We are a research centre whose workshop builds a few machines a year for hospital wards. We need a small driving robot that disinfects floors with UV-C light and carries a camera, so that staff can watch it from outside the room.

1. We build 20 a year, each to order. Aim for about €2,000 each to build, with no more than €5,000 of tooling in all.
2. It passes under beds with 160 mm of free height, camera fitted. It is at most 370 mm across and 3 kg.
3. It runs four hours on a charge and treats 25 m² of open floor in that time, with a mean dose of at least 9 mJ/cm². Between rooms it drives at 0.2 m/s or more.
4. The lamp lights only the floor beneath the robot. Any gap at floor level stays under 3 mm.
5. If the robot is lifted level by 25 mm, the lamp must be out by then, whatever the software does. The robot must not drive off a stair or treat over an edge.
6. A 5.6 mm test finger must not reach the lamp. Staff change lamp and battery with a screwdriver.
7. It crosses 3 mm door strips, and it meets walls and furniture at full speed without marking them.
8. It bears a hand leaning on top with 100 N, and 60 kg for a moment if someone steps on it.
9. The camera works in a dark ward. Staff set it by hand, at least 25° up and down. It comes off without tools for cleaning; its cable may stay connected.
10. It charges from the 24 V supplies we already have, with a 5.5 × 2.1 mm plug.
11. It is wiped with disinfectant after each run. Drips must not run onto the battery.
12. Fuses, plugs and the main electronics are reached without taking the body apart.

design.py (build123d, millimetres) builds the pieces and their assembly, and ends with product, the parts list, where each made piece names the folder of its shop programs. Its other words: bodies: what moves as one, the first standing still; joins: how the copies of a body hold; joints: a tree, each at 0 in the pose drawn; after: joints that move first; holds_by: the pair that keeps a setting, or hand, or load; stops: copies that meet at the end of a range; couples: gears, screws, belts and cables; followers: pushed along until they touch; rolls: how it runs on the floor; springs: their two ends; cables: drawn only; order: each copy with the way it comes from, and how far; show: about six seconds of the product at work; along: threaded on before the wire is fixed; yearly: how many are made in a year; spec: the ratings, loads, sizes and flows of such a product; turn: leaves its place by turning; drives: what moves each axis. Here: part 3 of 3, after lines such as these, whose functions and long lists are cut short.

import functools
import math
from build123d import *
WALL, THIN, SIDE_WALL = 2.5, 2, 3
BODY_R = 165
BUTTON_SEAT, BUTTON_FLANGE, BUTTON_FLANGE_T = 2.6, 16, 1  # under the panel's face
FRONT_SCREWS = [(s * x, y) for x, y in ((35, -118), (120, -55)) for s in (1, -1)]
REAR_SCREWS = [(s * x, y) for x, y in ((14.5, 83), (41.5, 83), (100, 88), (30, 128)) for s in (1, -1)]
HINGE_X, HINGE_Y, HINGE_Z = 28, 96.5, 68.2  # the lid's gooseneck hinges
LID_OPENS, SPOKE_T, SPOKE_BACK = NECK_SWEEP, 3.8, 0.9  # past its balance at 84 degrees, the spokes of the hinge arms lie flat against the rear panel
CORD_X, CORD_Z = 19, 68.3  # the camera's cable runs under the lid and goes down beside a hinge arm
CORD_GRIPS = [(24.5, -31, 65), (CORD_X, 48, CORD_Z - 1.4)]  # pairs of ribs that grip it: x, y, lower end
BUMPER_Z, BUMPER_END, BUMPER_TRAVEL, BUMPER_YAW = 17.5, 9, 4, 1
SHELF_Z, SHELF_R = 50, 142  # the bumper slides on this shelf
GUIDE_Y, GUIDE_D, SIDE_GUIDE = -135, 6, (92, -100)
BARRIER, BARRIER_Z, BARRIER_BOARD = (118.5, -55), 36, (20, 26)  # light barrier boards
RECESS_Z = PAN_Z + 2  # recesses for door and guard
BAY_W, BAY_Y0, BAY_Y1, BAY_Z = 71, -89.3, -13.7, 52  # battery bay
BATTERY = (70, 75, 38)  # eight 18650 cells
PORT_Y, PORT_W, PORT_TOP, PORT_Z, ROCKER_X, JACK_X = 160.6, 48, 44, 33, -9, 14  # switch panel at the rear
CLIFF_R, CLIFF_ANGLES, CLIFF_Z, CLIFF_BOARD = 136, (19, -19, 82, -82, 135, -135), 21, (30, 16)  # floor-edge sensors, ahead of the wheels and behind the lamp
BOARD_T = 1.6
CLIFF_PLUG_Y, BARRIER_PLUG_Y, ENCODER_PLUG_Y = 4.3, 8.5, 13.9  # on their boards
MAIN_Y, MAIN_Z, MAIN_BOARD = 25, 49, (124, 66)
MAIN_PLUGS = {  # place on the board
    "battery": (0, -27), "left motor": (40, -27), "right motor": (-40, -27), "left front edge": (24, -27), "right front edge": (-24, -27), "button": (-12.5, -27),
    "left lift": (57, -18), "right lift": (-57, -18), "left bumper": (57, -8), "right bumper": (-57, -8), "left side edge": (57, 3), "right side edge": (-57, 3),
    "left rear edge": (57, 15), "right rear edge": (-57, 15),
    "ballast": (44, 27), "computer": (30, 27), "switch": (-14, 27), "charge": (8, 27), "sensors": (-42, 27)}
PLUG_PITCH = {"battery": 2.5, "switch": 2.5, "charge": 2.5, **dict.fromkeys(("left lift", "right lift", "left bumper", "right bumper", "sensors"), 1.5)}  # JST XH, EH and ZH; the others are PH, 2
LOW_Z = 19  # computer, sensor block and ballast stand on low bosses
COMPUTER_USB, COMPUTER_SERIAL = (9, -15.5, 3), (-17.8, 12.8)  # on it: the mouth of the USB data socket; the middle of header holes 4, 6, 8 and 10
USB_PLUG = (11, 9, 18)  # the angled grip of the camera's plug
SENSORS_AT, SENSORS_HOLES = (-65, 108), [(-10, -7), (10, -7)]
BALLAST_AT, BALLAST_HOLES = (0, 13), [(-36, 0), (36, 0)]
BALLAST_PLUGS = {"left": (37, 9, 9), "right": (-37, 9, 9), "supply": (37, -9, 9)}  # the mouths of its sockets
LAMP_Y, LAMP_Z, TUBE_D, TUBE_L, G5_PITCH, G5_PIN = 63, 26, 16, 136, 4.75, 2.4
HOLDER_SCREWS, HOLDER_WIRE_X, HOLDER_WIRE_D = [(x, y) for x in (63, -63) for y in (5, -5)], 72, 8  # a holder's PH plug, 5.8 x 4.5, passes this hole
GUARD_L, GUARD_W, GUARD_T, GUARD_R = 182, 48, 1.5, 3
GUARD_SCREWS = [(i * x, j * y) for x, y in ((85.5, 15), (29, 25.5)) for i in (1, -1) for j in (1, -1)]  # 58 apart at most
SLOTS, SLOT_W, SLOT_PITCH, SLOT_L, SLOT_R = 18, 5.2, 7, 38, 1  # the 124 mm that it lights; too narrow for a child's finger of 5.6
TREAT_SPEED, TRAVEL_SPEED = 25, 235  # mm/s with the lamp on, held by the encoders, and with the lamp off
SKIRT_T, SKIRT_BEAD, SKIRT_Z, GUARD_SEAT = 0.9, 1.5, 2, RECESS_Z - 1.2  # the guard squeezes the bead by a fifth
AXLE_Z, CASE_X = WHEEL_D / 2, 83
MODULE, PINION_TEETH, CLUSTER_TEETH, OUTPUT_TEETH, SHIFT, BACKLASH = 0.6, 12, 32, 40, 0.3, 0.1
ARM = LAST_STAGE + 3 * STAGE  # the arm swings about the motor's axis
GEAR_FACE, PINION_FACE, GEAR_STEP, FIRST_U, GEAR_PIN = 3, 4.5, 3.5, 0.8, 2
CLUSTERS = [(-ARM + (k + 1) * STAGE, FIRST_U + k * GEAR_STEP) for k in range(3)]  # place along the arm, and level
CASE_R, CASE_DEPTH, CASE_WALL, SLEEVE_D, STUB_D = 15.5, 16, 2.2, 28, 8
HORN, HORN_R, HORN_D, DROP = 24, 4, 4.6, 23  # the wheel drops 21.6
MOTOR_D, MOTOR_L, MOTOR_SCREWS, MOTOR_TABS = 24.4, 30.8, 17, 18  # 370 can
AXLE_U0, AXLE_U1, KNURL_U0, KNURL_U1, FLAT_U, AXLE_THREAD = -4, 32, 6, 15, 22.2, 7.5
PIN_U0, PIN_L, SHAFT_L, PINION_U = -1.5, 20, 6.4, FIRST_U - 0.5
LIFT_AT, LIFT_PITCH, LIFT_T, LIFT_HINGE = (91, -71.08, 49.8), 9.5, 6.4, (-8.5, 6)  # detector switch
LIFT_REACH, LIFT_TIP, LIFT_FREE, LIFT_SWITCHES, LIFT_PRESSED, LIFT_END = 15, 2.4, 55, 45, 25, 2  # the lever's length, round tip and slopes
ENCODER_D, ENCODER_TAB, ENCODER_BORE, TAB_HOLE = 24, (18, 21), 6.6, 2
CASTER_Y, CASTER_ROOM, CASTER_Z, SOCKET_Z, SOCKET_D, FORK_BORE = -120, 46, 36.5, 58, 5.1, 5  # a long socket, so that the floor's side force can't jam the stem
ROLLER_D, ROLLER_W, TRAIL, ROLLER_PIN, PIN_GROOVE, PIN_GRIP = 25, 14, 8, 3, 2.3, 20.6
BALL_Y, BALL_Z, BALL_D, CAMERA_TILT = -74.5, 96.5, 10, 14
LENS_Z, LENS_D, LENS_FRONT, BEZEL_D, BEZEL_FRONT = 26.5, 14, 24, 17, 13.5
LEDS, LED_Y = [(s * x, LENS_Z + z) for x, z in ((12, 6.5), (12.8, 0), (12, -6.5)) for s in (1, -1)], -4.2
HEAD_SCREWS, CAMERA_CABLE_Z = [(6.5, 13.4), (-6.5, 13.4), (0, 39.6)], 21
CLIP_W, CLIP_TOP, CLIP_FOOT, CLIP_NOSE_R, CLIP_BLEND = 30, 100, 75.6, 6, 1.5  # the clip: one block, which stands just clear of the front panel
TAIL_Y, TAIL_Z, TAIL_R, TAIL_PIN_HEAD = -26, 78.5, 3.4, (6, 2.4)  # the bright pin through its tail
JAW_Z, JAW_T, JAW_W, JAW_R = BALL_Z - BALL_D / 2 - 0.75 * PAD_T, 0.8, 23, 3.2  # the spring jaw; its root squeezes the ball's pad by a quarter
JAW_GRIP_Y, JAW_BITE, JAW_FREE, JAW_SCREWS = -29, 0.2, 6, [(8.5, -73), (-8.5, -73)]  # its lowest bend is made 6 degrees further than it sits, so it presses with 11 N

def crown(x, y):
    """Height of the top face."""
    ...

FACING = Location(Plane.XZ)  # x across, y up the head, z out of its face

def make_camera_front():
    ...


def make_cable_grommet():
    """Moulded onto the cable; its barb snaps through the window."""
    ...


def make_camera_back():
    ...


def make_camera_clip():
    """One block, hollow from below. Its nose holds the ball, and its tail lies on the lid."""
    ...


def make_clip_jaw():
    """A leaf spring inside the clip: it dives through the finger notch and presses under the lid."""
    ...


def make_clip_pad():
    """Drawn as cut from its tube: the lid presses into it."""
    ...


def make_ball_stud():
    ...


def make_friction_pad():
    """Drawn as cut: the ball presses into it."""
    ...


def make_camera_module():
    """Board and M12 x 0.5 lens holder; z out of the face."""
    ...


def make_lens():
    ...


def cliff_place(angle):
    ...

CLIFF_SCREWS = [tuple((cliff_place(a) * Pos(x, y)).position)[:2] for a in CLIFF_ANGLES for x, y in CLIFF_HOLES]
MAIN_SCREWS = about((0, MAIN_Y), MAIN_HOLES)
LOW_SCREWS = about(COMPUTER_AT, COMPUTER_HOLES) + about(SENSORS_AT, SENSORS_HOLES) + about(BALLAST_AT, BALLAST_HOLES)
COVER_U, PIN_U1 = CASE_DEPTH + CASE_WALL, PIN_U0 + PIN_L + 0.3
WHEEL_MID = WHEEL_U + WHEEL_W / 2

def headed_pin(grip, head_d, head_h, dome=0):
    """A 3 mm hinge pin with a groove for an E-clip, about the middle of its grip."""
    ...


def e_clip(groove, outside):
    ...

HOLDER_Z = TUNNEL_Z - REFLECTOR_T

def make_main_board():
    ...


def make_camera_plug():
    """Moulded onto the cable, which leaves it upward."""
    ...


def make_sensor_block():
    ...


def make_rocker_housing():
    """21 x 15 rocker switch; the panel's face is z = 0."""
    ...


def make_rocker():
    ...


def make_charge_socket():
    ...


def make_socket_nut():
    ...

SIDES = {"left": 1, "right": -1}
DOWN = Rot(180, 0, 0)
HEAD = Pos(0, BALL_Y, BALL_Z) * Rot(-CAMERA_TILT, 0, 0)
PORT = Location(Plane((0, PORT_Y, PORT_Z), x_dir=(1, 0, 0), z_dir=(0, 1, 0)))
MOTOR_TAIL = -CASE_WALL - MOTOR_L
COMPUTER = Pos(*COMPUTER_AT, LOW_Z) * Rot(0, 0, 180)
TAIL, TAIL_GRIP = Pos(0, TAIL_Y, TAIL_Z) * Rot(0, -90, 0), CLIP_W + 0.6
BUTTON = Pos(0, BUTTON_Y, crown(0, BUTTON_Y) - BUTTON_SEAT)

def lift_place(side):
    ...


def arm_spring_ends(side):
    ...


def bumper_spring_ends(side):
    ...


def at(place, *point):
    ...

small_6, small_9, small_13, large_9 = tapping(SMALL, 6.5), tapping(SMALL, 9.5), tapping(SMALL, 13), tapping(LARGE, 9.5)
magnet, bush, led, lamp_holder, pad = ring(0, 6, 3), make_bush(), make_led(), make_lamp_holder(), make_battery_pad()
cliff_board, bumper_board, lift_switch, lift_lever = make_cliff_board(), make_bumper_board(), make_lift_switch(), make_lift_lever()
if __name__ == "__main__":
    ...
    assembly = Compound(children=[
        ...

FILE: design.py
        COMPUTER * Pos(*COMPUTER_USB) * make_camera_plug(),  # Camera plug-1
        Pos(*SENSORS_AT, LOW_Z) * make_sensor_block(),  # Sensor block-1
        *[Pos(x, y, LOW_Z + BOARD_T) * small_6 for x, y in LOW_SCREWS],  # Module screw
        Pos(0, MAIN_Y, MAIN_Z) * make_main_board(),  # Main board-1
        *[Pos(x, y, MAIN_Z + BOARD_T) * small_6 for x, y in MAIN_SCREWS],  # Main board screw
        *[cliff_place(a) * cliff_board for a in CLIFF_ANGLES],  # Cliff board
        *[Pos(x, y, CLIFF_Z + BOARD_T) * small_6 for x, y in CLIFF_SCREWS],  # Cliff board screw
        PORT * Pos(ROCKER_X, 0) * make_rocker_housing(),  # Main switch-1
        PORT * Pos(ROCKER_X, 0) * make_rocker(),  # Main switch rocker-1
        PORT * Pos(JACK_X, 0) * make_charge_socket(),  # Charge socket-1
        PORT * Pos(JACK_X, 0, -4.08) * make_socket_nut(),  # Socket nut-1
        Location() * make_camera_clip(),  # Camera clip-1
        Location() * make_clip_jaw(),  # Clip jaw-1
        Pos(0, BALL_Y, JAW_Z) * make_friction_pad(),  # Friction pad-1
        *[Pos(x, y, JAW_Z - JAW_T) * DOWN * small_6 for x, y in JAW_SCREWS],  # Jaw screw
        TAIL * make_clip_pad(),  # Clip pad-1
        TAIL * headed_pin(TAIL_GRIP, *TAIL_PIN_HEAD, THIN),  # Tail pin-1
        TAIL * Pos(0, 0, TAIL_GRIP / 2) * Rot(0, 0, -90) * e_clip(PIN_GROOVE, 6),  # Tail clip-1
        HEAD * make_ball_stud(),  # Ball stud-1
        HEAD * make_camera_front(),  # Camera front-1
        HEAD * make_camera_back(),  # Camera back-1
        *[HEAD * FACING * Pos(x, z, -THIN) * DOWN * small_6 for x, z in HEAD_SCREWS],  # Camera screw
        HEAD * FACING * Pos(0, LENS_Z) * make_camera_module(),  # Camera module-1
        HEAD * FACING * Pos(0, CAMERA_CABLE_Z) * make_cable_grommet(),  # Cable grommet-1
        HEAD * FACING * Pos(0, LENS_Z) * make_lens(),  # Lens-1
        *[HEAD * FACING * Pos(x, z, -LED_Y) * led for x, z in LEDS],  # Camera LED
    ])


def copies(name, count, first=1):
    return [f"{name}-{k}" for k in range(first, first + count)]


def made(name, material, finish, **more):
    return {name: {"folder": name.lower().replace(" ", "_"), "material": material, "finish": finish, **more}}


def unit(what, finish, grams, material="ABS", **more):
    return {"bought": what, "finish": finish, "material": material, "grams": grams, **more}


def thread(male, d, pitch, start, end):
    return {"male": male, "d": d, "pitch": pitch, "from": start, "to": end}


def put(names, way, travel):
    return {"put": [names] if isinstance(names, str) else names, "from": list(way), "travel": travel}


def cable(d, finish, start, points, end):
    """Points are (x, y, z) on the frame or (body, (x, y, z)); start and end are the directions at its plugs."""
    points = [p if isinstance(p[0], str) else ("frame", p) for p in points]
    spots = [Vector(p) for _, p in points]
    ways = [Vector(start), *((b - a).normalized() + (c - b).normalized() for a, b, c in zip(spots, spots[1:], spots[2:])), Vector(end)]
    return {"d": d, "finish": finish, "through": [[body, list(p), list(way.normalized())] for (body, _), p, way in zip(points, spots, ways)]}


def lead(d, colours, start, points, end, first, last):
    """Cores side by side; first and last are the steps from pin to pin at its two ends."""
    path, steps = cable(d, "", start, points, end)["through"], [Vector(first)]
    for _, _, way in path[1:-1]:
        steps.append((steps[-1] - Vector(way) * steps[-1].dot(Vector(way))).normalized() * (d + 0.1))
    steps.append(Vector(last) * math.copysign(1, steps[-1].dot(Vector(last))))
    return [{"d": d, "finish": f"{colour} rubber", "through": [[body, list(Vector(p) + step * (k - (len(colours) - 1) / 2)), way] for (body, p, way), step in zip(path, steps)]}
            for k, colour in enumerate(colours)]


def from_board(name, d, colours, points, end, last):
    """A lead from its socket on the main board."""
    x, y = MAIN_PLUGS[name]
    pitch = PLUG_PITCH.get(name, 2)
    return lead(d, colours, UP, [(x, MAIN_Y + y, MAIN_Z + BOARD_T + PLUG_Z), *points], end, (0, pitch, 0) if abs(x) > 50 else (pitch, 0, 0), last)


def ballast_plug(name):
    return at(Pos(*BALLAST_AT, LOW_Z), *BALLAST_PLUGS[name])


UP, BELOW, REAR, FRONT = (0, 0, 1), (0, 0, -1), (0, 1, 0), (0, -1, 0)
head_front, head_back = (list((HEAD * Pos(0, y, 0)).position - HEAD.position) for y in (-1, 1))
SIGNAL_D, POWER_D, PLUG_Z = 1.1, 1.6, 5  # cores of 26 and 22 AWG, and where they enter a socket
SENSOR_CORES, BUS_CORES, MOTOR_CORES = ("red", "yellow", "black"), ("red", "yellow", "green", "black"), ("white", "red", "yellow", "green", "black", "blue")
BUTTON_CORES, SERIAL_CORES = ("red", "yellow", "green", "white", "black"), ("red", "black", "yellow", "green")
WHITE, BLACK, SHELL, DECK, GLOSS = "white plastic", "black plastic", "white paint", "#2f3b3d paint", "#2a221c paint"
MOTOR = "brushed DC motor 370, 12 V, 5600 rpm, 2.5 mN m at 0.17 A, stall 18 mN m at 1.1 A, with knurled shaft and tail shaft"
LIFT_SWITCH = f"lever detector switch with wiping gold contact, 1 mA to 0.1 A, shut from {LIFT_FREE - LIFT_SWITCHES} to {LIFT_FREE - LIFT_END} degrees of stroke, with leads and a ZH plug"
CAMERA_CABLE = "USB 2.0 camera cable 3 mm, 600 long"
ROCKER = "rectangular rocker switch 21 x 15, cut-out 19.2 x 13, 1-pole, 6 A"
RATIO = (CLUSTER_TEETH / PINION_TEETH) ** 3 * OUTPUT_TEETH / PINION_TEETH

bodies, joins, joints, stops, couples, followers, springs, drives, cables, arm_steps, well_steps = {}, [], [], [], [], [], [], [], [], [], []

for n, (hand, s) in enumerate(SIDES.items(), 1):
    case, cover, hood = (f"{hand.title()} {piece}-1" for piece in ("gear case", "gear cover", "wheel hood"))
    gears, pins, bushes = copies("Cluster gear", 3, 3 * n - 2), copies("Gear pin", 3, 3 * n - 2), copies("Axle bush", 2, 2 * n - 1)
    pinions = copies("Cluster pinion", 3, 3 * n - 2)
    case_screws, motor_screws = copies("Case screw", 4, 4 * n - 3), copies("Motor screw", 2, 2 * n - 1)
    arm, wheel, rotor, out, inward = f"{hand} arm", f"{hand} wheel", f"{hand} rotor", (s, 0, 0), (-s, 0, 0)
    axis = lambda x: {"at": [s * (CASE_X + 8), x, AXLE_Z], "axis": [1, 0, 0]}
    bodies[arm] = [case, cover, f"Motor-{n}", f"Encoder board-{n}", *pins, *bushes, *case_screws, *motor_screws]
    bodies[wheel] = [f"{piece}-{n}" for piece in ("Axle", "Output gear", "Wheel hub", "Tyre", "Wheel washer", "Wheel screw")]
    bodies[rotor] = [f"{piece}-{n}" for piece in ("Motor shaft", "Motor pinion", "Encoder magnet")]
    bodies[f"{hand} lift lever"] = [f"Lift switch lever-{n}"]
    joins += [[bushes[0], case, "press"], [bushes[1], cover, "press"], [f"Output gear-{n}", f"Axle-{n}", "press"],
              [f"Motor pinion-{n}", f"Motor shaft-{n}", "press"], [f"Encoder magnet-{n}", f"Motor shaft-{n}", "press"],
              [f"Encoder board-{n}", f"Motor-{n}", "solder"], [f"Tyre-{n}", f"Wheel hub-{n}", "overmould"]]
    joins += [[f"Wheel screw-{n}", f"Axle-{n}", "glue"], *[[name, f"Motor-{n}", "glue"] for name in motor_screws]]  # a dry thread-locking patch, which a driver can undo
    joints += [{"name": arm, "type": "hinge", "on": "frame", "moves": arm, **axis(-ARM), "range": [-DROP, 0], "lifted": True},
               {"name": wheel, "type": "hinge", "on": arm, "moves": wheel, **axis(0), "at": [s * (CASE_X + WHEEL_MID), 0, AXLE_Z]},
               {"name": rotor, "type": "hinge", "on": arm, "moves": rotor, **axis(-ARM)},
               {"name": f"{hand} lift lever", "type": "hinge", "on": "frame", "moves": f"{hand} lift lever", "at": at(lift_place(s), *LIFT_HINGE, LIFT_T / 2),
                "axis": [0, 0, s], "range": [LIFT_END - LIFT_PRESSED, LIFT_FREE - LIFT_PRESSED]}]
    driver, driver_gear, teeth = wheel, f"Output gear-{n}", OUTPUT_TEETH
    for k in (2, 1, 0):
        name = f"{hand} gear {k + 1}"
        bodies[name] = [pinions[k], gears[k]]
        joins.append([gears[k], pinions[k], "press"])
        arm_steps.append({"group": name, "steps": [{"put": [pinions[k]]}, put(gears[k], inward, 8)]})
        joints.append({"name": name, "type": "hinge", "on": arm, "moves": name, **axis(CLUSTERS[k][0])})
        couples.append({"follows": name, "drive": driver, "ratio": -teeth / PINION_TEETH, "between": [pinions[k], driver_gear]})
        driver, driver_gear, teeth = name, gears[k], CLUSTER_TEETH
    couples.append({"follows": rotor, "drive": driver, "ratio": -teeth / PINION_TEETH, "between": [f"Motor pinion-{n}", driver_gear]})
    stops += [{"joint": arm, "at": 0, "between": [case, hood]}, {"joint": arm, "at": -DROP, "between": [case, hood]}]
    followers.append({"joint": f"{hand} lift lever", "between": [f"Lift switch lever-{n}", case], "toward": 1})
    springs += [{"copy": f"Arm spring-{n}", "from": [arm, arm_spring_ends(s)[0]], "to": ["frame", arm_spring_ends(s)[1]]},
                {"copy": f"Bumper spring-{n}", "from": ["frame", bumper_spring_ends(s)[0]], "to": ["bumper", bumper_spring_ends(s)[1]]}]
    # 2.5 mN m x 63.2 x 0.72 through four stages; the bridge limits the current to 0.6 A
    drives.append({"joint": wheel, "by": [f"Motor-{n}", f"Motor shaft-{n}"], "rated": round(0.0025 * RATIO * 0.72, 2), "peak": 0.4, "speed": 450, "brake": False})
    arm_steps += [
        {"group": f"{hand} axle", "steps": [{"put": [f"Axle-{n}"]}, put(f"Output gear-{n}", out, 32)]},
        {"group": f"{hand} cover", "steps": [{"put": [cover]}, put(bushes[1], out, 8)]},
        {"group": f"{hand} tyre", "steps": [{"put": [f"Wheel hub-{n}"]}, {"put": [f"Tyre-{n}"], "in_place": "poured"}]},  # injected round the hub
        {"group": arm, "steps": [
            {"put": [case]}, put(bushes[0], out, 25), put(pins, out, 25), put([f"Motor-{n}", f"Motor shaft-{n}"], inward, 16), put(motor_screws, out, 25),
            put(f"Motor pinion-{n}", out, 25), *[put(f"@{hand} gear {k}", out, 25) for k in (1, 2, 3)], put(f"@{hand} axle", out, 25), put(f"@{hand} cover", out, 30),
            put(case_screws, out, 15), put(f"@{hand} tyre", out, 20), put(f"Wheel washer-{n}", out, 8), put(f"Wheel screw-{n}", out, 15), put(f"Encoder board-{n}", inward, 12), put(f"Encoder magnet-{n}", inward, 8)]}]
    well_steps += [put(f"@{arm}", UP, 70), put(hood, UP, 45), put(copies("Hood screw", 6)[n - 1::2], UP, 40), put(f"Arm spring-{n}", UP, 20),
                   put([f"Lift switch-{n}", f"Lift switch lever-{n}"], UP, 20)]
    side = lambda *points: [(s * x, y, z) for x, y, z in points]
    edge = lambda k: cliff_place(s * CLIFF_ANGLES[k])
    edge_plug, edge_row = lambda k: at(edge(k), 0, CLIFF_PLUG_Y, BOARD_T + PLUG_Z), lambda k: edge(k).x_axis.direction * 2
    encoder_plug = (s * (CASE_X + MOTOR_TAIL - BOARD_T - 2.4), -ARM, AXLE_Z + ENCODER_TAB[1] - 1)
    cables += [
        *from_board(f"{hand} motor", SIGNAL_D, MOTOR_CORES, [*side((42, -9, 61), (48, -26, 57.5), (48, -46, 60)), (arm, encoder_plug)], BELOW, (0, 2, 0)),
        *from_board(f"{hand} lift", SIGNAL_D, ("green", "green"), side((62, 3, 61), (69, -12, 55), (70, -50, 54), (72, -70, 55), (80, -78, 56), (88, -81.5, 54), (LIFT_AT[0], LIFT_AT[1] - 4.5, LIFT_AT[2] + LIFT_T / 2)), REAR, (2, 0, 0)),
        *from_board(f"{hand} bumper", SIGNAL_D, SENSOR_CORES, [*side((63, 20, 61.5), (72, 30, 58.5), (90, 40, 53), (120, 42, 48), (134, 24, 46), (134, -20, 48), (123, -42, 51)),
                                                              (s * BARRIER[0], BARRIER[1] + BARRIER_PLUG_Y, BARRIER_Z + BOARD_T + PLUG_Z)], BELOW, (1.5, 0, 0)),
        *from_board(f"{hand} side edge", SIGNAL_D, SENSOR_CORES, [*side((63, 31, 61), (72, 39, 55), (88, 45, 48), (120, 46, 42), (138, 24, 40), (133, -8, 37)), edge_plug(2)], BELOW, edge_row(2)),
        *from_board(f"{hand} front edge", SIGNAL_D, SENSOR_CORES, [*side((25, -8, 61), (28, -19, 57), (31, -40, 57), (32, -70, 57), (33, -88, 57), (38, -108, 50), (42, -121, 38)), edge_plug(0)], BELOW, edge_row(0)),
        *from_board(f"{hand} rear edge", SIGNAL_D, SENSOR_CORES, [*side((63, 43, 61), (78, 56, 57), (89, 80, 44)), edge_plug(4)], BELOW, edge_row(4)),
        *lead(POWER_D, ("white", "white"), out, [ballast_plug(hand), *side((50, 25, 29), (66, 31, 38), (72, 41, 48.5), (73, 53, 52), (HOLDER_WIRE_X, LAMP_Y - 1.5, 48), (HOLDER_WIRE_X, LAMP_Y, HOLDER_Z))], BELOW, (0, 2, 0), (2, 0, 0))]

# Supply and signals
# 14.4 V: the 5.2 Ah pack, through the 3 A fuse and the main switch; 0.85 A in use, 2.2 A at most.
# 24 V, 1 A from a plug-in supply: through a fuse and a diode to the LT3652HV charger, which gives 1 A up to 16.7 V, ends at a tenth of that, and
# stops by the pack's thermistor outside 0 to 40 C, with the main switch on or off. The controller senses the plug and keeps wheels and lamp off.
# 5 V: step-down converter, 1.2 A, for the computer and its USB camera. 3.3 V: regulator, 0.3 A, for controller, sensors, beeper and interlock.
# Each motor: a DRV8870 bridge, pulsed to 12 V at most and limited to 0.6 A; its six-core lead also brings back the two Hall signals of the encoder board.
# The controller ramps the wheels at 0.5 m/s2, a seventh of what lifts the caster.
# Lift switches: two-core leads, in series; open, they take the gate from the lamp's switch. The controller only reads them, and backs off or stops.
# Ballast: 14.4 V, 0.4 A, through two transistors in series (controller, interlock) and a shunt that shows a dead tube; a two-core lead to each G5 holder.
# Button: a five-core lead for touch, green light and the red warning light, which the ballast's own switches feed. A beeper sounds before the lamp lights, and on faults.
# Floor-edge sensors: three-core leads; their lamps are pulsed and daylight is subtracted. The tube burns only while all six see the floor round it.
# Bumper sensors: three-core leads to controller inputs. Sensor block: I2C. Computer: 5 V and a serial link. Camera: USB 2.0.
# The leads end in JST plugs, of another series or pin count for each kind of work; the cores are drawn right into their sockets
cables += [
    *from_board("battery", POWER_D, ("red", "white", "black"), [(0, -8.5, 62.8), (0, -16, 57), (0, BAY_Y1 - 5, RECESS_Z + BATTERY[2] - 0.5)], BELOW, (2.5, 0, 0)),
    *from_board("switch", POWER_D, ("red", "red"), [(-14, 59, 62.5), (-13, 80, 54), (-9, 112, 40), (-5.5, 129, 34), (ROCKER_X + 3.5, PORT_Y - 19.5, PORT_Z)], REAR, (7, 0, 0)),
    *from_board("charge", POWER_D, ("red", "black"), [(8, 59, 62), (8, 82, 49), (11, 112, 37), (14, 135, 33), (JACK_X, PORT_Y - 13, PORT_Z)], REAR, (4, 0, 0)),
    *from_board("computer", SIGNAL_D, SERIAL_CORES, [(33, 58, 61), (46, 72, 55), (55, 91, 44), at(COMPUTER, *COMPUTER_SERIAL, BOARD_T + 7)], BELOW, (2.5, 0, 0)),
    *from_board("sensors", SIGNAL_D, BUS_CORES, [(-44, 58, 62), (-54, 85, 52), (-63, 107, 41), (SENSORS_AT[0], SENSORS_AT[1] + 6, LOW_Z + 7.6)], BELOW, (2, 0, 0)),
    *from_board("ballast", POWER_D, ("red", "black"), [(45.5, 44, 61.5), (49, 20, 60.5), (51, -6, 56), (52, -15, 47), (51, -9, 35), (45, 2, 28.5), ballast_plug("supply")], (-1, 0, 0), (0, 2, 0)),
    *from_board("button", SIGNAL_D, BUTTON_CORES, [(-13, -8, 61), (-14, -19, 57), (-16, -36, 57), (-13, -58, 57), (-4, -70, 57.5), at(BUTTON, 0, 7, -BUTTON_FLANGE_T - 5)], UP, (2, 0, 0)),
    cable(3, "black rubber", head_back, [
        *(("camera", at(HEAD, x, y, CAMERA_CABLE_Z - z)) for x, y, z in ((0, 3.6, 0), (0, 12.6, 0), (3, 18.5, 1.5))),
        *(("lid", p) for p in ((12, -46, 102), (19, -44, 92), (23, -43, 82), (24, -41, 72), (*CORD_GRIPS[0][:2], 67), (23, -20, CORD_Z), (CORD_X, 0, CORD_Z), (*CORD_GRIPS[1][:2], CORD_Z), (CORD_X, 57, 68.1), (CORD_X, 64, 67.9))),
        # Slack for the lid, and a loop that lets the plug go in while the top is held 100 above the pan
        (CORD_X, 73, 61), (14, 84, 55), (-6, 100, 53), (-30, 112, 52), (-34, 130, 52), (-10, 138, 52), (18, 134, 52),
        at(COMPUTER * Pos(*COMPUTER_USB), 0, -2 - USB_PLUG[1] / 2, USB_PLUG[2] - 3.5)], BELOW)]

camera_copies = ["Ball stud-1", "Camera front-1", "Camera back-1", "Camera module-1", "Lens-1", "Cable grommet-1", *copies("Camera LED", 6), *copies("Camera screw", 3)]

product = {
    "name": "UV-C floor disinfection robot with camera",
    "yearly": 20,  # a research centre builds a handful for hospital wards
    "pieces": {
        **made("Base pan", "PA12", BLACK), **made("Top shell", "PA12", SHELL), **made("Bumper", "PA12", SHELL), **made("Bumper strip", "rubber NBR", "#45423c rubber"),
        **made("Front panel", "PA12", DECK), **made("Lid", "PA12", DECK), **made("Rear panel", "PA12", DECK), **made("Label", "PET", WHITE), **made("Button lens", "resin", "#262f31 plastic"),
        **made("Left gear case", "PA12", "dark grey plastic"), **made("Right gear case", "PA12", "dark grey plastic"),
        **made("Left gear cover", "PA12", "dark grey plastic"), **made("Right gear cover", "PA12", "dark grey plastic"),
        **made("Left wheel hood", "PA12", BLACK), **made("Right wheel hood", "PA12", BLACK),
        **made("Motor pinion", "brass C360", "brass"), **made("Cluster pinion", "brass C360", "brass"), **made("Cluster gear", "acetal (POM)", WHITE), **made("Output gear", "acetal (POM)", WHITE),
        **made("Axle", "stainless steel 303", "stainless steel", threads=[thread(False, 3, 0.5, [0, 0, AXLE_U1], [0, 0, AXLE_U1 - AXLE_THREAD])]),
        **made("Wheel hub", "PA12", "grey plastic"), **made("Tyre", "TPE", "black rubber"),
        **made("Arm spring", "spring steel", "steel"), **made("Bumper spring", "spring steel", "steel"),
        **made("Caster fork", "PA12", BLACK), **made("Caster roller", "acetal (POM)", WHITE), **made("Caster stem", "stainless steel 303", "stainless steel"),
        **made("Battery door", "PA12", BLACK), **made("Battery pad", "foam", "black foam"),
        **made("Reflector", "aluminium 1050-H14", "aluminium"), **made("Lamp guard", "stainless steel 304", "stainless steel"), **made("Light skirt", "silicone", "black rubber"),
        **made("Main board", "FR4", "green plastic"), **made("Cliff board", "FR4", "green plastic"), **made("Bumper board", "FR4", "green plastic"), **made("Encoder board", "FR4", "green plastic"),
        **made("Camera front", "PA12", GLOSS), **made("Camera back", "PA12", GLOSS), **made("Camera clip", "PA12", BLACK),
        **made("Clip jaw", "spring steel", "blackened steel", flexible=True), **made("Clip pad", "silicone", "black rubber"),
        **made("Ball stud", "free-cutting steel 11SMnPb30", "blackened steel"), **made("Friction pad", "rubber", "black rubber"),
        **{name: {"bought": "TAPPING 2.2x6.5"} for name in ("Panel screw", "Module screw", "Main board screw", "Cliff board screw", "Camera screw", "Jaw screw")},
        **{name: {"bought": "TAPPING 2.2x9.5"} for name in ("Bumper board screw", "Case screw", "Door screw", "Holder screw", "Guard screw")},
        **{name: {"bought": "TAPPING 2.9x9.5"} for name in ("Shell screw", "Guide screw", "Hood screw")},
        "Switch screw": {"bought": "TAPPING 2.2x13"},
        "Motor screw": {"bought": "ISO7045 M2x5"}, "Wheel screw": {"bought": "ISO7045 M3x8"}, "Wheel washer": {"bought": "ISO7089 M3"},
        "Gear pin": {"bought": f"ISO2338 {GEAR_PIN}x{PIN_L}"}, "Roller pin": unit("headed hinge pin 3 x 20.6 with a groove for DIN6799 2.3", "stainless steel", 1.4, "stainless steel 303"), "Roller clip": {"bought": "DIN6799 2.3"},
        "Tail pin": unit("round-headed hinge pin 3 x 30.6 with a groove for DIN6799 2.3", "chrome", 2.2, "stainless steel 303"), "Tail clip": {"bought": "DIN6799 2.3"},
        "Caster clip": {"bought": "DIN6799 3.2"},
        "Shell magnet": {"bought": "MAGNET 6x3"}, "Lid magnet": {"bought": "MAGNET 6x3"},
        "Guide washer": unit("large washer ISO7093 M3.5, 11 x 0.8", "zinc steel", 0.5, "steel"),
        "Axle bush": unit("flanged sintered bush 6 x 10 x 6, flange 14 x 2", "bronze", 3, "sintered bronze SINT-A50, oil-soaked"),
        "Motor": unit(MOTOR, "zinc steel", 50, "steel", threads=[thread(False, 2, 0.4, [0, y, 0], [0, y, -3.5]) for y in (MOTOR_SCREWS / 2, -MOTOR_SCREWS / 2)]),
        "Motor shaft": unit(MOTOR, "steel", 1, "steel"),
        "Encoder magnet": unit("bonded ferrite encoder disc 14 x 2.5, bore 2, 12 poles", "dark grey plastic", 1.4, "ferrite"),
        "Lift switch": unit(LIFT_SWITCH, BLACK, 1.6, "pbt"), "Lift switch lever": unit(LIFT_SWITCH, WHITE, 0.15, "acetal (POM)"),
        "Main switch": unit(ROCKER, BLACK, 2.8, "pa66"), "Main switch rocker": unit(ROCKER, BLACK, 0.9, "pa66"),
        "Charge socket": {"bought": "JACK 5.5x2.1"}, "Socket nut": unit("panel nut M8 x 1", "nickel", 1, "brass", threads=[thread(False, 8, 1, [0, 0, 0], [0, 0, 2])]),
        "Battery": unit("lithium-ion battery pack 14.4 V 5.2 Ah, eight 18650 cells, with protection board and thermistor", "blue plastic", 400, "PVC"),
        "UV-C tube": unit("germicidal UV-C lamp T5 4 W 29 V, 254 nm, ozone-free, G5, shatterproof in an FEP sleeve", "clear", 16, "glass"),
        "Lamp holder": unit("G5 lamp holder, push-in, with spring contacts, 150 mm leads and a PH plug", WHITE, 6, "PBT"),
        "Ballast": unit("potted electronic ballast, 12 to 17 V DC in, for a 4 W T5 lamp, with PH sockets", BLACK, 45),
        "Computer": unit("single-board computer Raspberry Pi Zero 2 W, 5 V 2.5 W, with an XH socket in place of the header", "green plastic", 13, "FR4"),
        "Sensor block": unit("gyroscope and accelerometer module, I2C, 3.3 V 0.02 W", "blue plastic", 3, "FR4"),
        "Touch sensor": unit("capacitive touch sensor module with red and green backlight, 3.3 V 0.04 W", "red plastic", 1, "FR4"),
        "Camera module": unit("USB 2.0 camera module with M12 holder and LED driver, 5 V 1 W", BLACK, 5, "FR4", threads=[thread(False, 12, 0.5, [0, 0, 8], [0, 0, 2])]),
        "Lens": unit("M12 glass lens with focusing barrel", BLACK, 4, threads=[thread(True, 12, 0.5, [0, 0, 3], [0, 0, 10])]),
        "Cable grommet": unit(f"strain relief, moulded on the {CAMERA_CABLE}", "black rubber", 0.4, "TPE"),
        "Camera plug": unit(f"angled micro-B plug, moulded on the {CAMERA_CABLE}", BLACK, 3, "PVC"),
        "Camera LED": {"bought": "LED 5", "finish": "clear"}},
    "bodies": {
        "frame": ["Base pan-1"], **bodies, "bumper": ["Bumper-1", "Bumper strip-1"],
        "caster": ["Caster fork-1", "Caster stem-1", "Caster clip-1", "Roller pin-1", "Roller clip-1"], "roller": ["Caster roller-1"],
        "lid": ["Lid-1", *copies("Lid magnet", 2), "Camera clip-1", "Clip jaw-1", "Friction pad-1", *copies("Jaw screw", 2), "Clip pad-1", "Tail pin-1", "Tail clip-1"],
        "camera": camera_copies, "rocker": ["Main switch rocker-1"]},
    "joins": [
        *joins, ["Bumper strip-1", "Bumper-1", "glue"], ["Label-1", "Rear panel-1", "glue"], ["Button lens-1", "Front panel-1", "glue"], ["Touch sensor-1", "Button lens-1", "glue"],
        ["Clip jaw-1", "Lid-1", "snap"], ["Tail clip-1", "Tail pin-1", "snap"], ["Cable grommet-1", "Camera back-1", "snap"], ["Camera plug-1", "Computer-1", "press"],
        *[[name, "Top shell-1", "glue"] for name in copies("Shell magnet", 2)], *[[name, "Lid-1", "glue"] for name in copies("Lid magnet", 2)],
        *[[name, "Base pan-1", "glue"] for name in copies("Battery pad", 2)],
        ["Caster stem-1", "Caster fork-1", "press"], ["Roller clip-1", "Roller pin-1", "snap"], ["Caster clip-1", "Caster stem-1", "snap"], ["Main switch-1", "Base pan-1", "snap"],
        *[["UV-C tube-1", name, "snap"] for name in copies("Lamp holder", 2)],
        *[[name, "Camera module-1", "solder"] for name in copies("Camera LED", 6)]],
    "joints": [
        *joints,
        {"name": "caster", "type": "hinge", "on": "frame", "moves": "caster", "at": [0, CASTER_Y, CASTER_Z + 5], "axis": [0, 0, 1]},
        {"name": "roller", "type": "hinge", "on": "caster", "moves": "roller", "at": [0, CASTER_Y + TRAIL, ROLLER_D / 2], "axis": [1, 0, 0]},
        # The bumper floats on three posts: the middle one guides it, the outer two seat it and end its swing
        {"name": "bumper", "type": "turn-slide", "on": "frame", "moves": "bumper", "at": [0, GUIDE_Y, SHELF_Z + 1], "axis": [0, 1, 0], "about": [0, 0, 1],
         "range": {"slide": [0, BUMPER_TRAVEL], "turn": [-BUMPER_YAW, BUMPER_YAW]}, "after": {"bumper.slide": BUMPER_TRAVEL / 2}},
        # Two pairs of magnets hold the lid shut; wide open, its weight holds it on its stops
        {"name": "lid", "type": "hinge", "on": "frame", "moves": "lid", "at": [0, HINGE_Y, HINGE_Z], "axis": [-1, 0, 0], "range": [0, LID_OPENS], "holds_by": "hand"},
        # The seat's cone ends tilt and lean; only the cable ends the turn
        {"name": "camera", "type": "ball", "on": "lid", "moves": "camera", "at": [0, BALL_Y, BALL_Z], "axis": at(Rot(-CAMERA_TILT, 0, 0), 0, 0, 1),
         "range": {"tilt": [-15, 15], "lean": [-44, 16], "turn": [-60, 60]}, "holds_by": ["Friction pad-1", "Ball stud-1"]},
        {"name": "rocker", "type": "hinge", "on": "frame", "moves": "rocker", "at": at(PORT, ROCKER_X, 0, 1), "axis": [0, 0, -1], "range": [0, 20],
         "holds_by": ["Main switch rocker-1", "Main switch-1"]}],
    "stops": [*stops, {"joint": "lid", "at": 0, "between": ["Lid-1", "Top shell-1"]}, {"joint": "lid", "at": LID_OPENS, "between": ["Lid-1", "Rear panel-1"]},
              *[{"joint": "bumper.slide", "at": end, "between": ["Bumper-1", "Base pan-1"]} for end in (0, BUMPER_TRAVEL)]],
    "couples": couples, "followers": followers, "springs": springs, "drives": drives, "cables": cables,
    "rolls": {"along": [0, -1, 0], "wheels": [["left wheel", "Tyre-1"], ["right wheel", "Tyre-2"], ["roller", "Caster roller-1"]]},
    "order": [
        *arm_steps,
        {"group": "caster", "steps": [{"put": ["Caster fork-1"]}, put("Caster stem-1", UP, 15), put("Caster roller-1", BELOW, 30), put("Roller pin-1", (-1, 0, 0), 25), put("Roller clip-1", BELOW, 6)]},
        {"group": "bumper", "steps": [{"put": ["Bumper-1"]}, put("Bumper strip-1", FRONT, 60)]},
        {"group": "board", "steps": [{"put": ["Camera module-1"]}, put(copies("Camera LED", 6), head_front, 12)]},
        {"group": "back", "steps": [{"put": ["Camera back-1"]}, put("Cable grommet-1", head_back, 10)]},  # the cable's small plug goes through the window first
        {"group": "camera", "steps": [
            {"put": ["Camera clip-1"]}, {**put("Ball stud-1", BELOW, 40), "turn": {"at": [0, BALL_Y, BALL_Z], "axis": [1, 0, 0], "angle": CAMERA_TILT}},
            put("Friction pad-1", BELOW, 25), {"put": ["Clip jaw-1"], "path": [[0, 0, -2], [0, 14, 0], [0, 0, -20]]}, put(copies("Jaw screw", 2), BELOW, 20),
            put("Clip pad-1", REAR, 10), put("Tail pin-1", (1, 0, 0), 35), put("Tail clip-1", UP, 6),
            put("Camera front-1", head_front, 20), put("@board", head_back, 25),
            put("@back", head_back, 20), put(copies("Camera screw", 3), head_back, 15), put("Lens-1", head_front, 15)]},
        {"group": "lid", "steps": [{"put": ["Lid-1"]}, put(copies("Lid magnet", 2), BELOW, 10), put("@camera", FRONT, 25)]},
        {"group": "front panel", "steps": [{"put": ["Front panel-1"]}, put("Button lens-1", BELOW, 15), put("Touch sensor-1", BELOW, 15)]},
        {"group": "top", "steps": [
            {"put": ["Top shell-1"]}, put(copies("Shell magnet", 2), UP, 10), put("@front panel", UP, 15), put("@lid", UP, 40), put("Rear panel-1", UP, 15),
            put(copies("Panel screw", len(FRONT_SCREWS + REAR_SCREWS)), BELOW, 15), put("Label-1", UP, 5)]},
        {"put": ["Base pan-1"]}, put("@caster", BELOW, 45), put("Caster clip-1", FRONT, 6),  # stem and thrust face are greased first
        put(["Main switch-1", "Main switch rocker-1"], REAR, 30), put("Charge socket-1", REAR, 20), put("Socket nut-1", FRONT, 12),
        put("Reflector-1", BELOW, 35), put(copies("Lamp holder", 2), BELOW, 35), put(copies("Holder screw", 4), BELOW, 40),  # their plugs go up through the roof first
        put(copies("Cliff board", len(CLIFF_ANGLES)), UP, 45), put(copies("Cliff board screw", len(CLIFF_SCREWS)), UP, 45),
        *well_steps, put(copies("Switch screw", 4), UP, 20),
        put(["Ballast-1", "Computer-1", "Sensor block-1"], UP, 45), put(copies("Module screw", 8), UP, 45),
        put(["Main board-1", *copies("Bumper board", 2)], UP, 30), put(copies("Main board screw", 4) + copies("Bumper board screw", 4), UP, 30),
        put("@bumper", UP, 50), put(copies("Guide washer", 3), UP, 20), put(copies("Guide screw", 3), UP, 20), put(copies("Bumper spring", 2), UP, 20),
        put("Camera plug-1", REAR, 8), put("@top", UP, 60), put(copies("Shell screw", 6), BELOW, 55),
        put("UV-C tube-1", BELOW, 30),
        put("Light skirt-1", BELOW, 10), put("Lamp guard-1", BELOW, 12), put(copies("Guard screw", len(GUARD_SCREWS)), BELOW, 20),
        put(copies("Battery pad", 2), BELOW, 45), put("Battery-1", BELOW, 45), put("Battery door-1", BELOW, 10), put(copies("Door screw", 4), BELOW, 15)],
    "show": [
        {"move": {"camera.lean": -36}, "seconds": 0.7}, {"move": {"camera.lean": -CAMERA_TILT}, "seconds": 0.4}, {"light": True, "seconds": 0.3},
        {"move": {"roll": 2 * TREAT_SPEED}, "seconds": 2, "steady": True}, {"light": False, "seconds": 0.2},
        {"move": {"roll": 2 * TREAT_SPEED + TRAVEL_SPEED}, "seconds": 1, "steady": True}, {"move": {"bumper.slide": BUMPER_TRAVEL}, "seconds": 0.3},
        {"move": {"bumper.slide": 0, "caster": 180, "roll": 150}, "seconds": 1}, {"move": {"lid": LID_OPENS}, "seconds": 0.9}, {"move": {"lid": 0}, "seconds": 0.7}],
    "spec": {"size": [2 * BODY_R, 2 * BODY_R, 140], "grams": 2300,
             "volts": 14.4, "watts": 12, "run_hours": 4,
             "loads": [{"on": "Bumper-1", "newtons": 90, "way": [0, 1, 0], "at": [0, -BODY_R, 40]},  # running into a wall at 0.24 m/s
                       {"on": "Lid-1", "newtons": 100, "way": [0, 0, -1], "at": [0, 20, crown(0, 20)]},  # a hand leaning on the top
                       *[{"on": f"{hand.title()} wheel hood-1", "newtons": 295, "way": [0, 0, 1], "at": [s * (CASE_X + COVER_U - 1), -2, AXLE_Z + CASE_R]} for hand, s in SIDES.items()],  # 60 kg on the robot
                       {"on": "Camera clip-1", "newtons": 36, "way": [0, 0, -1], "at": [0, BALL_Y - 7, CLIP_TOP]},
                       {"on": "Lamp guard-1", "newtons": 20, "way": [0, 0, 1], "at": [SLOT_PITCH / 2, LAMP_Y, GUARD_SEAT - GUARD_T]}]}}
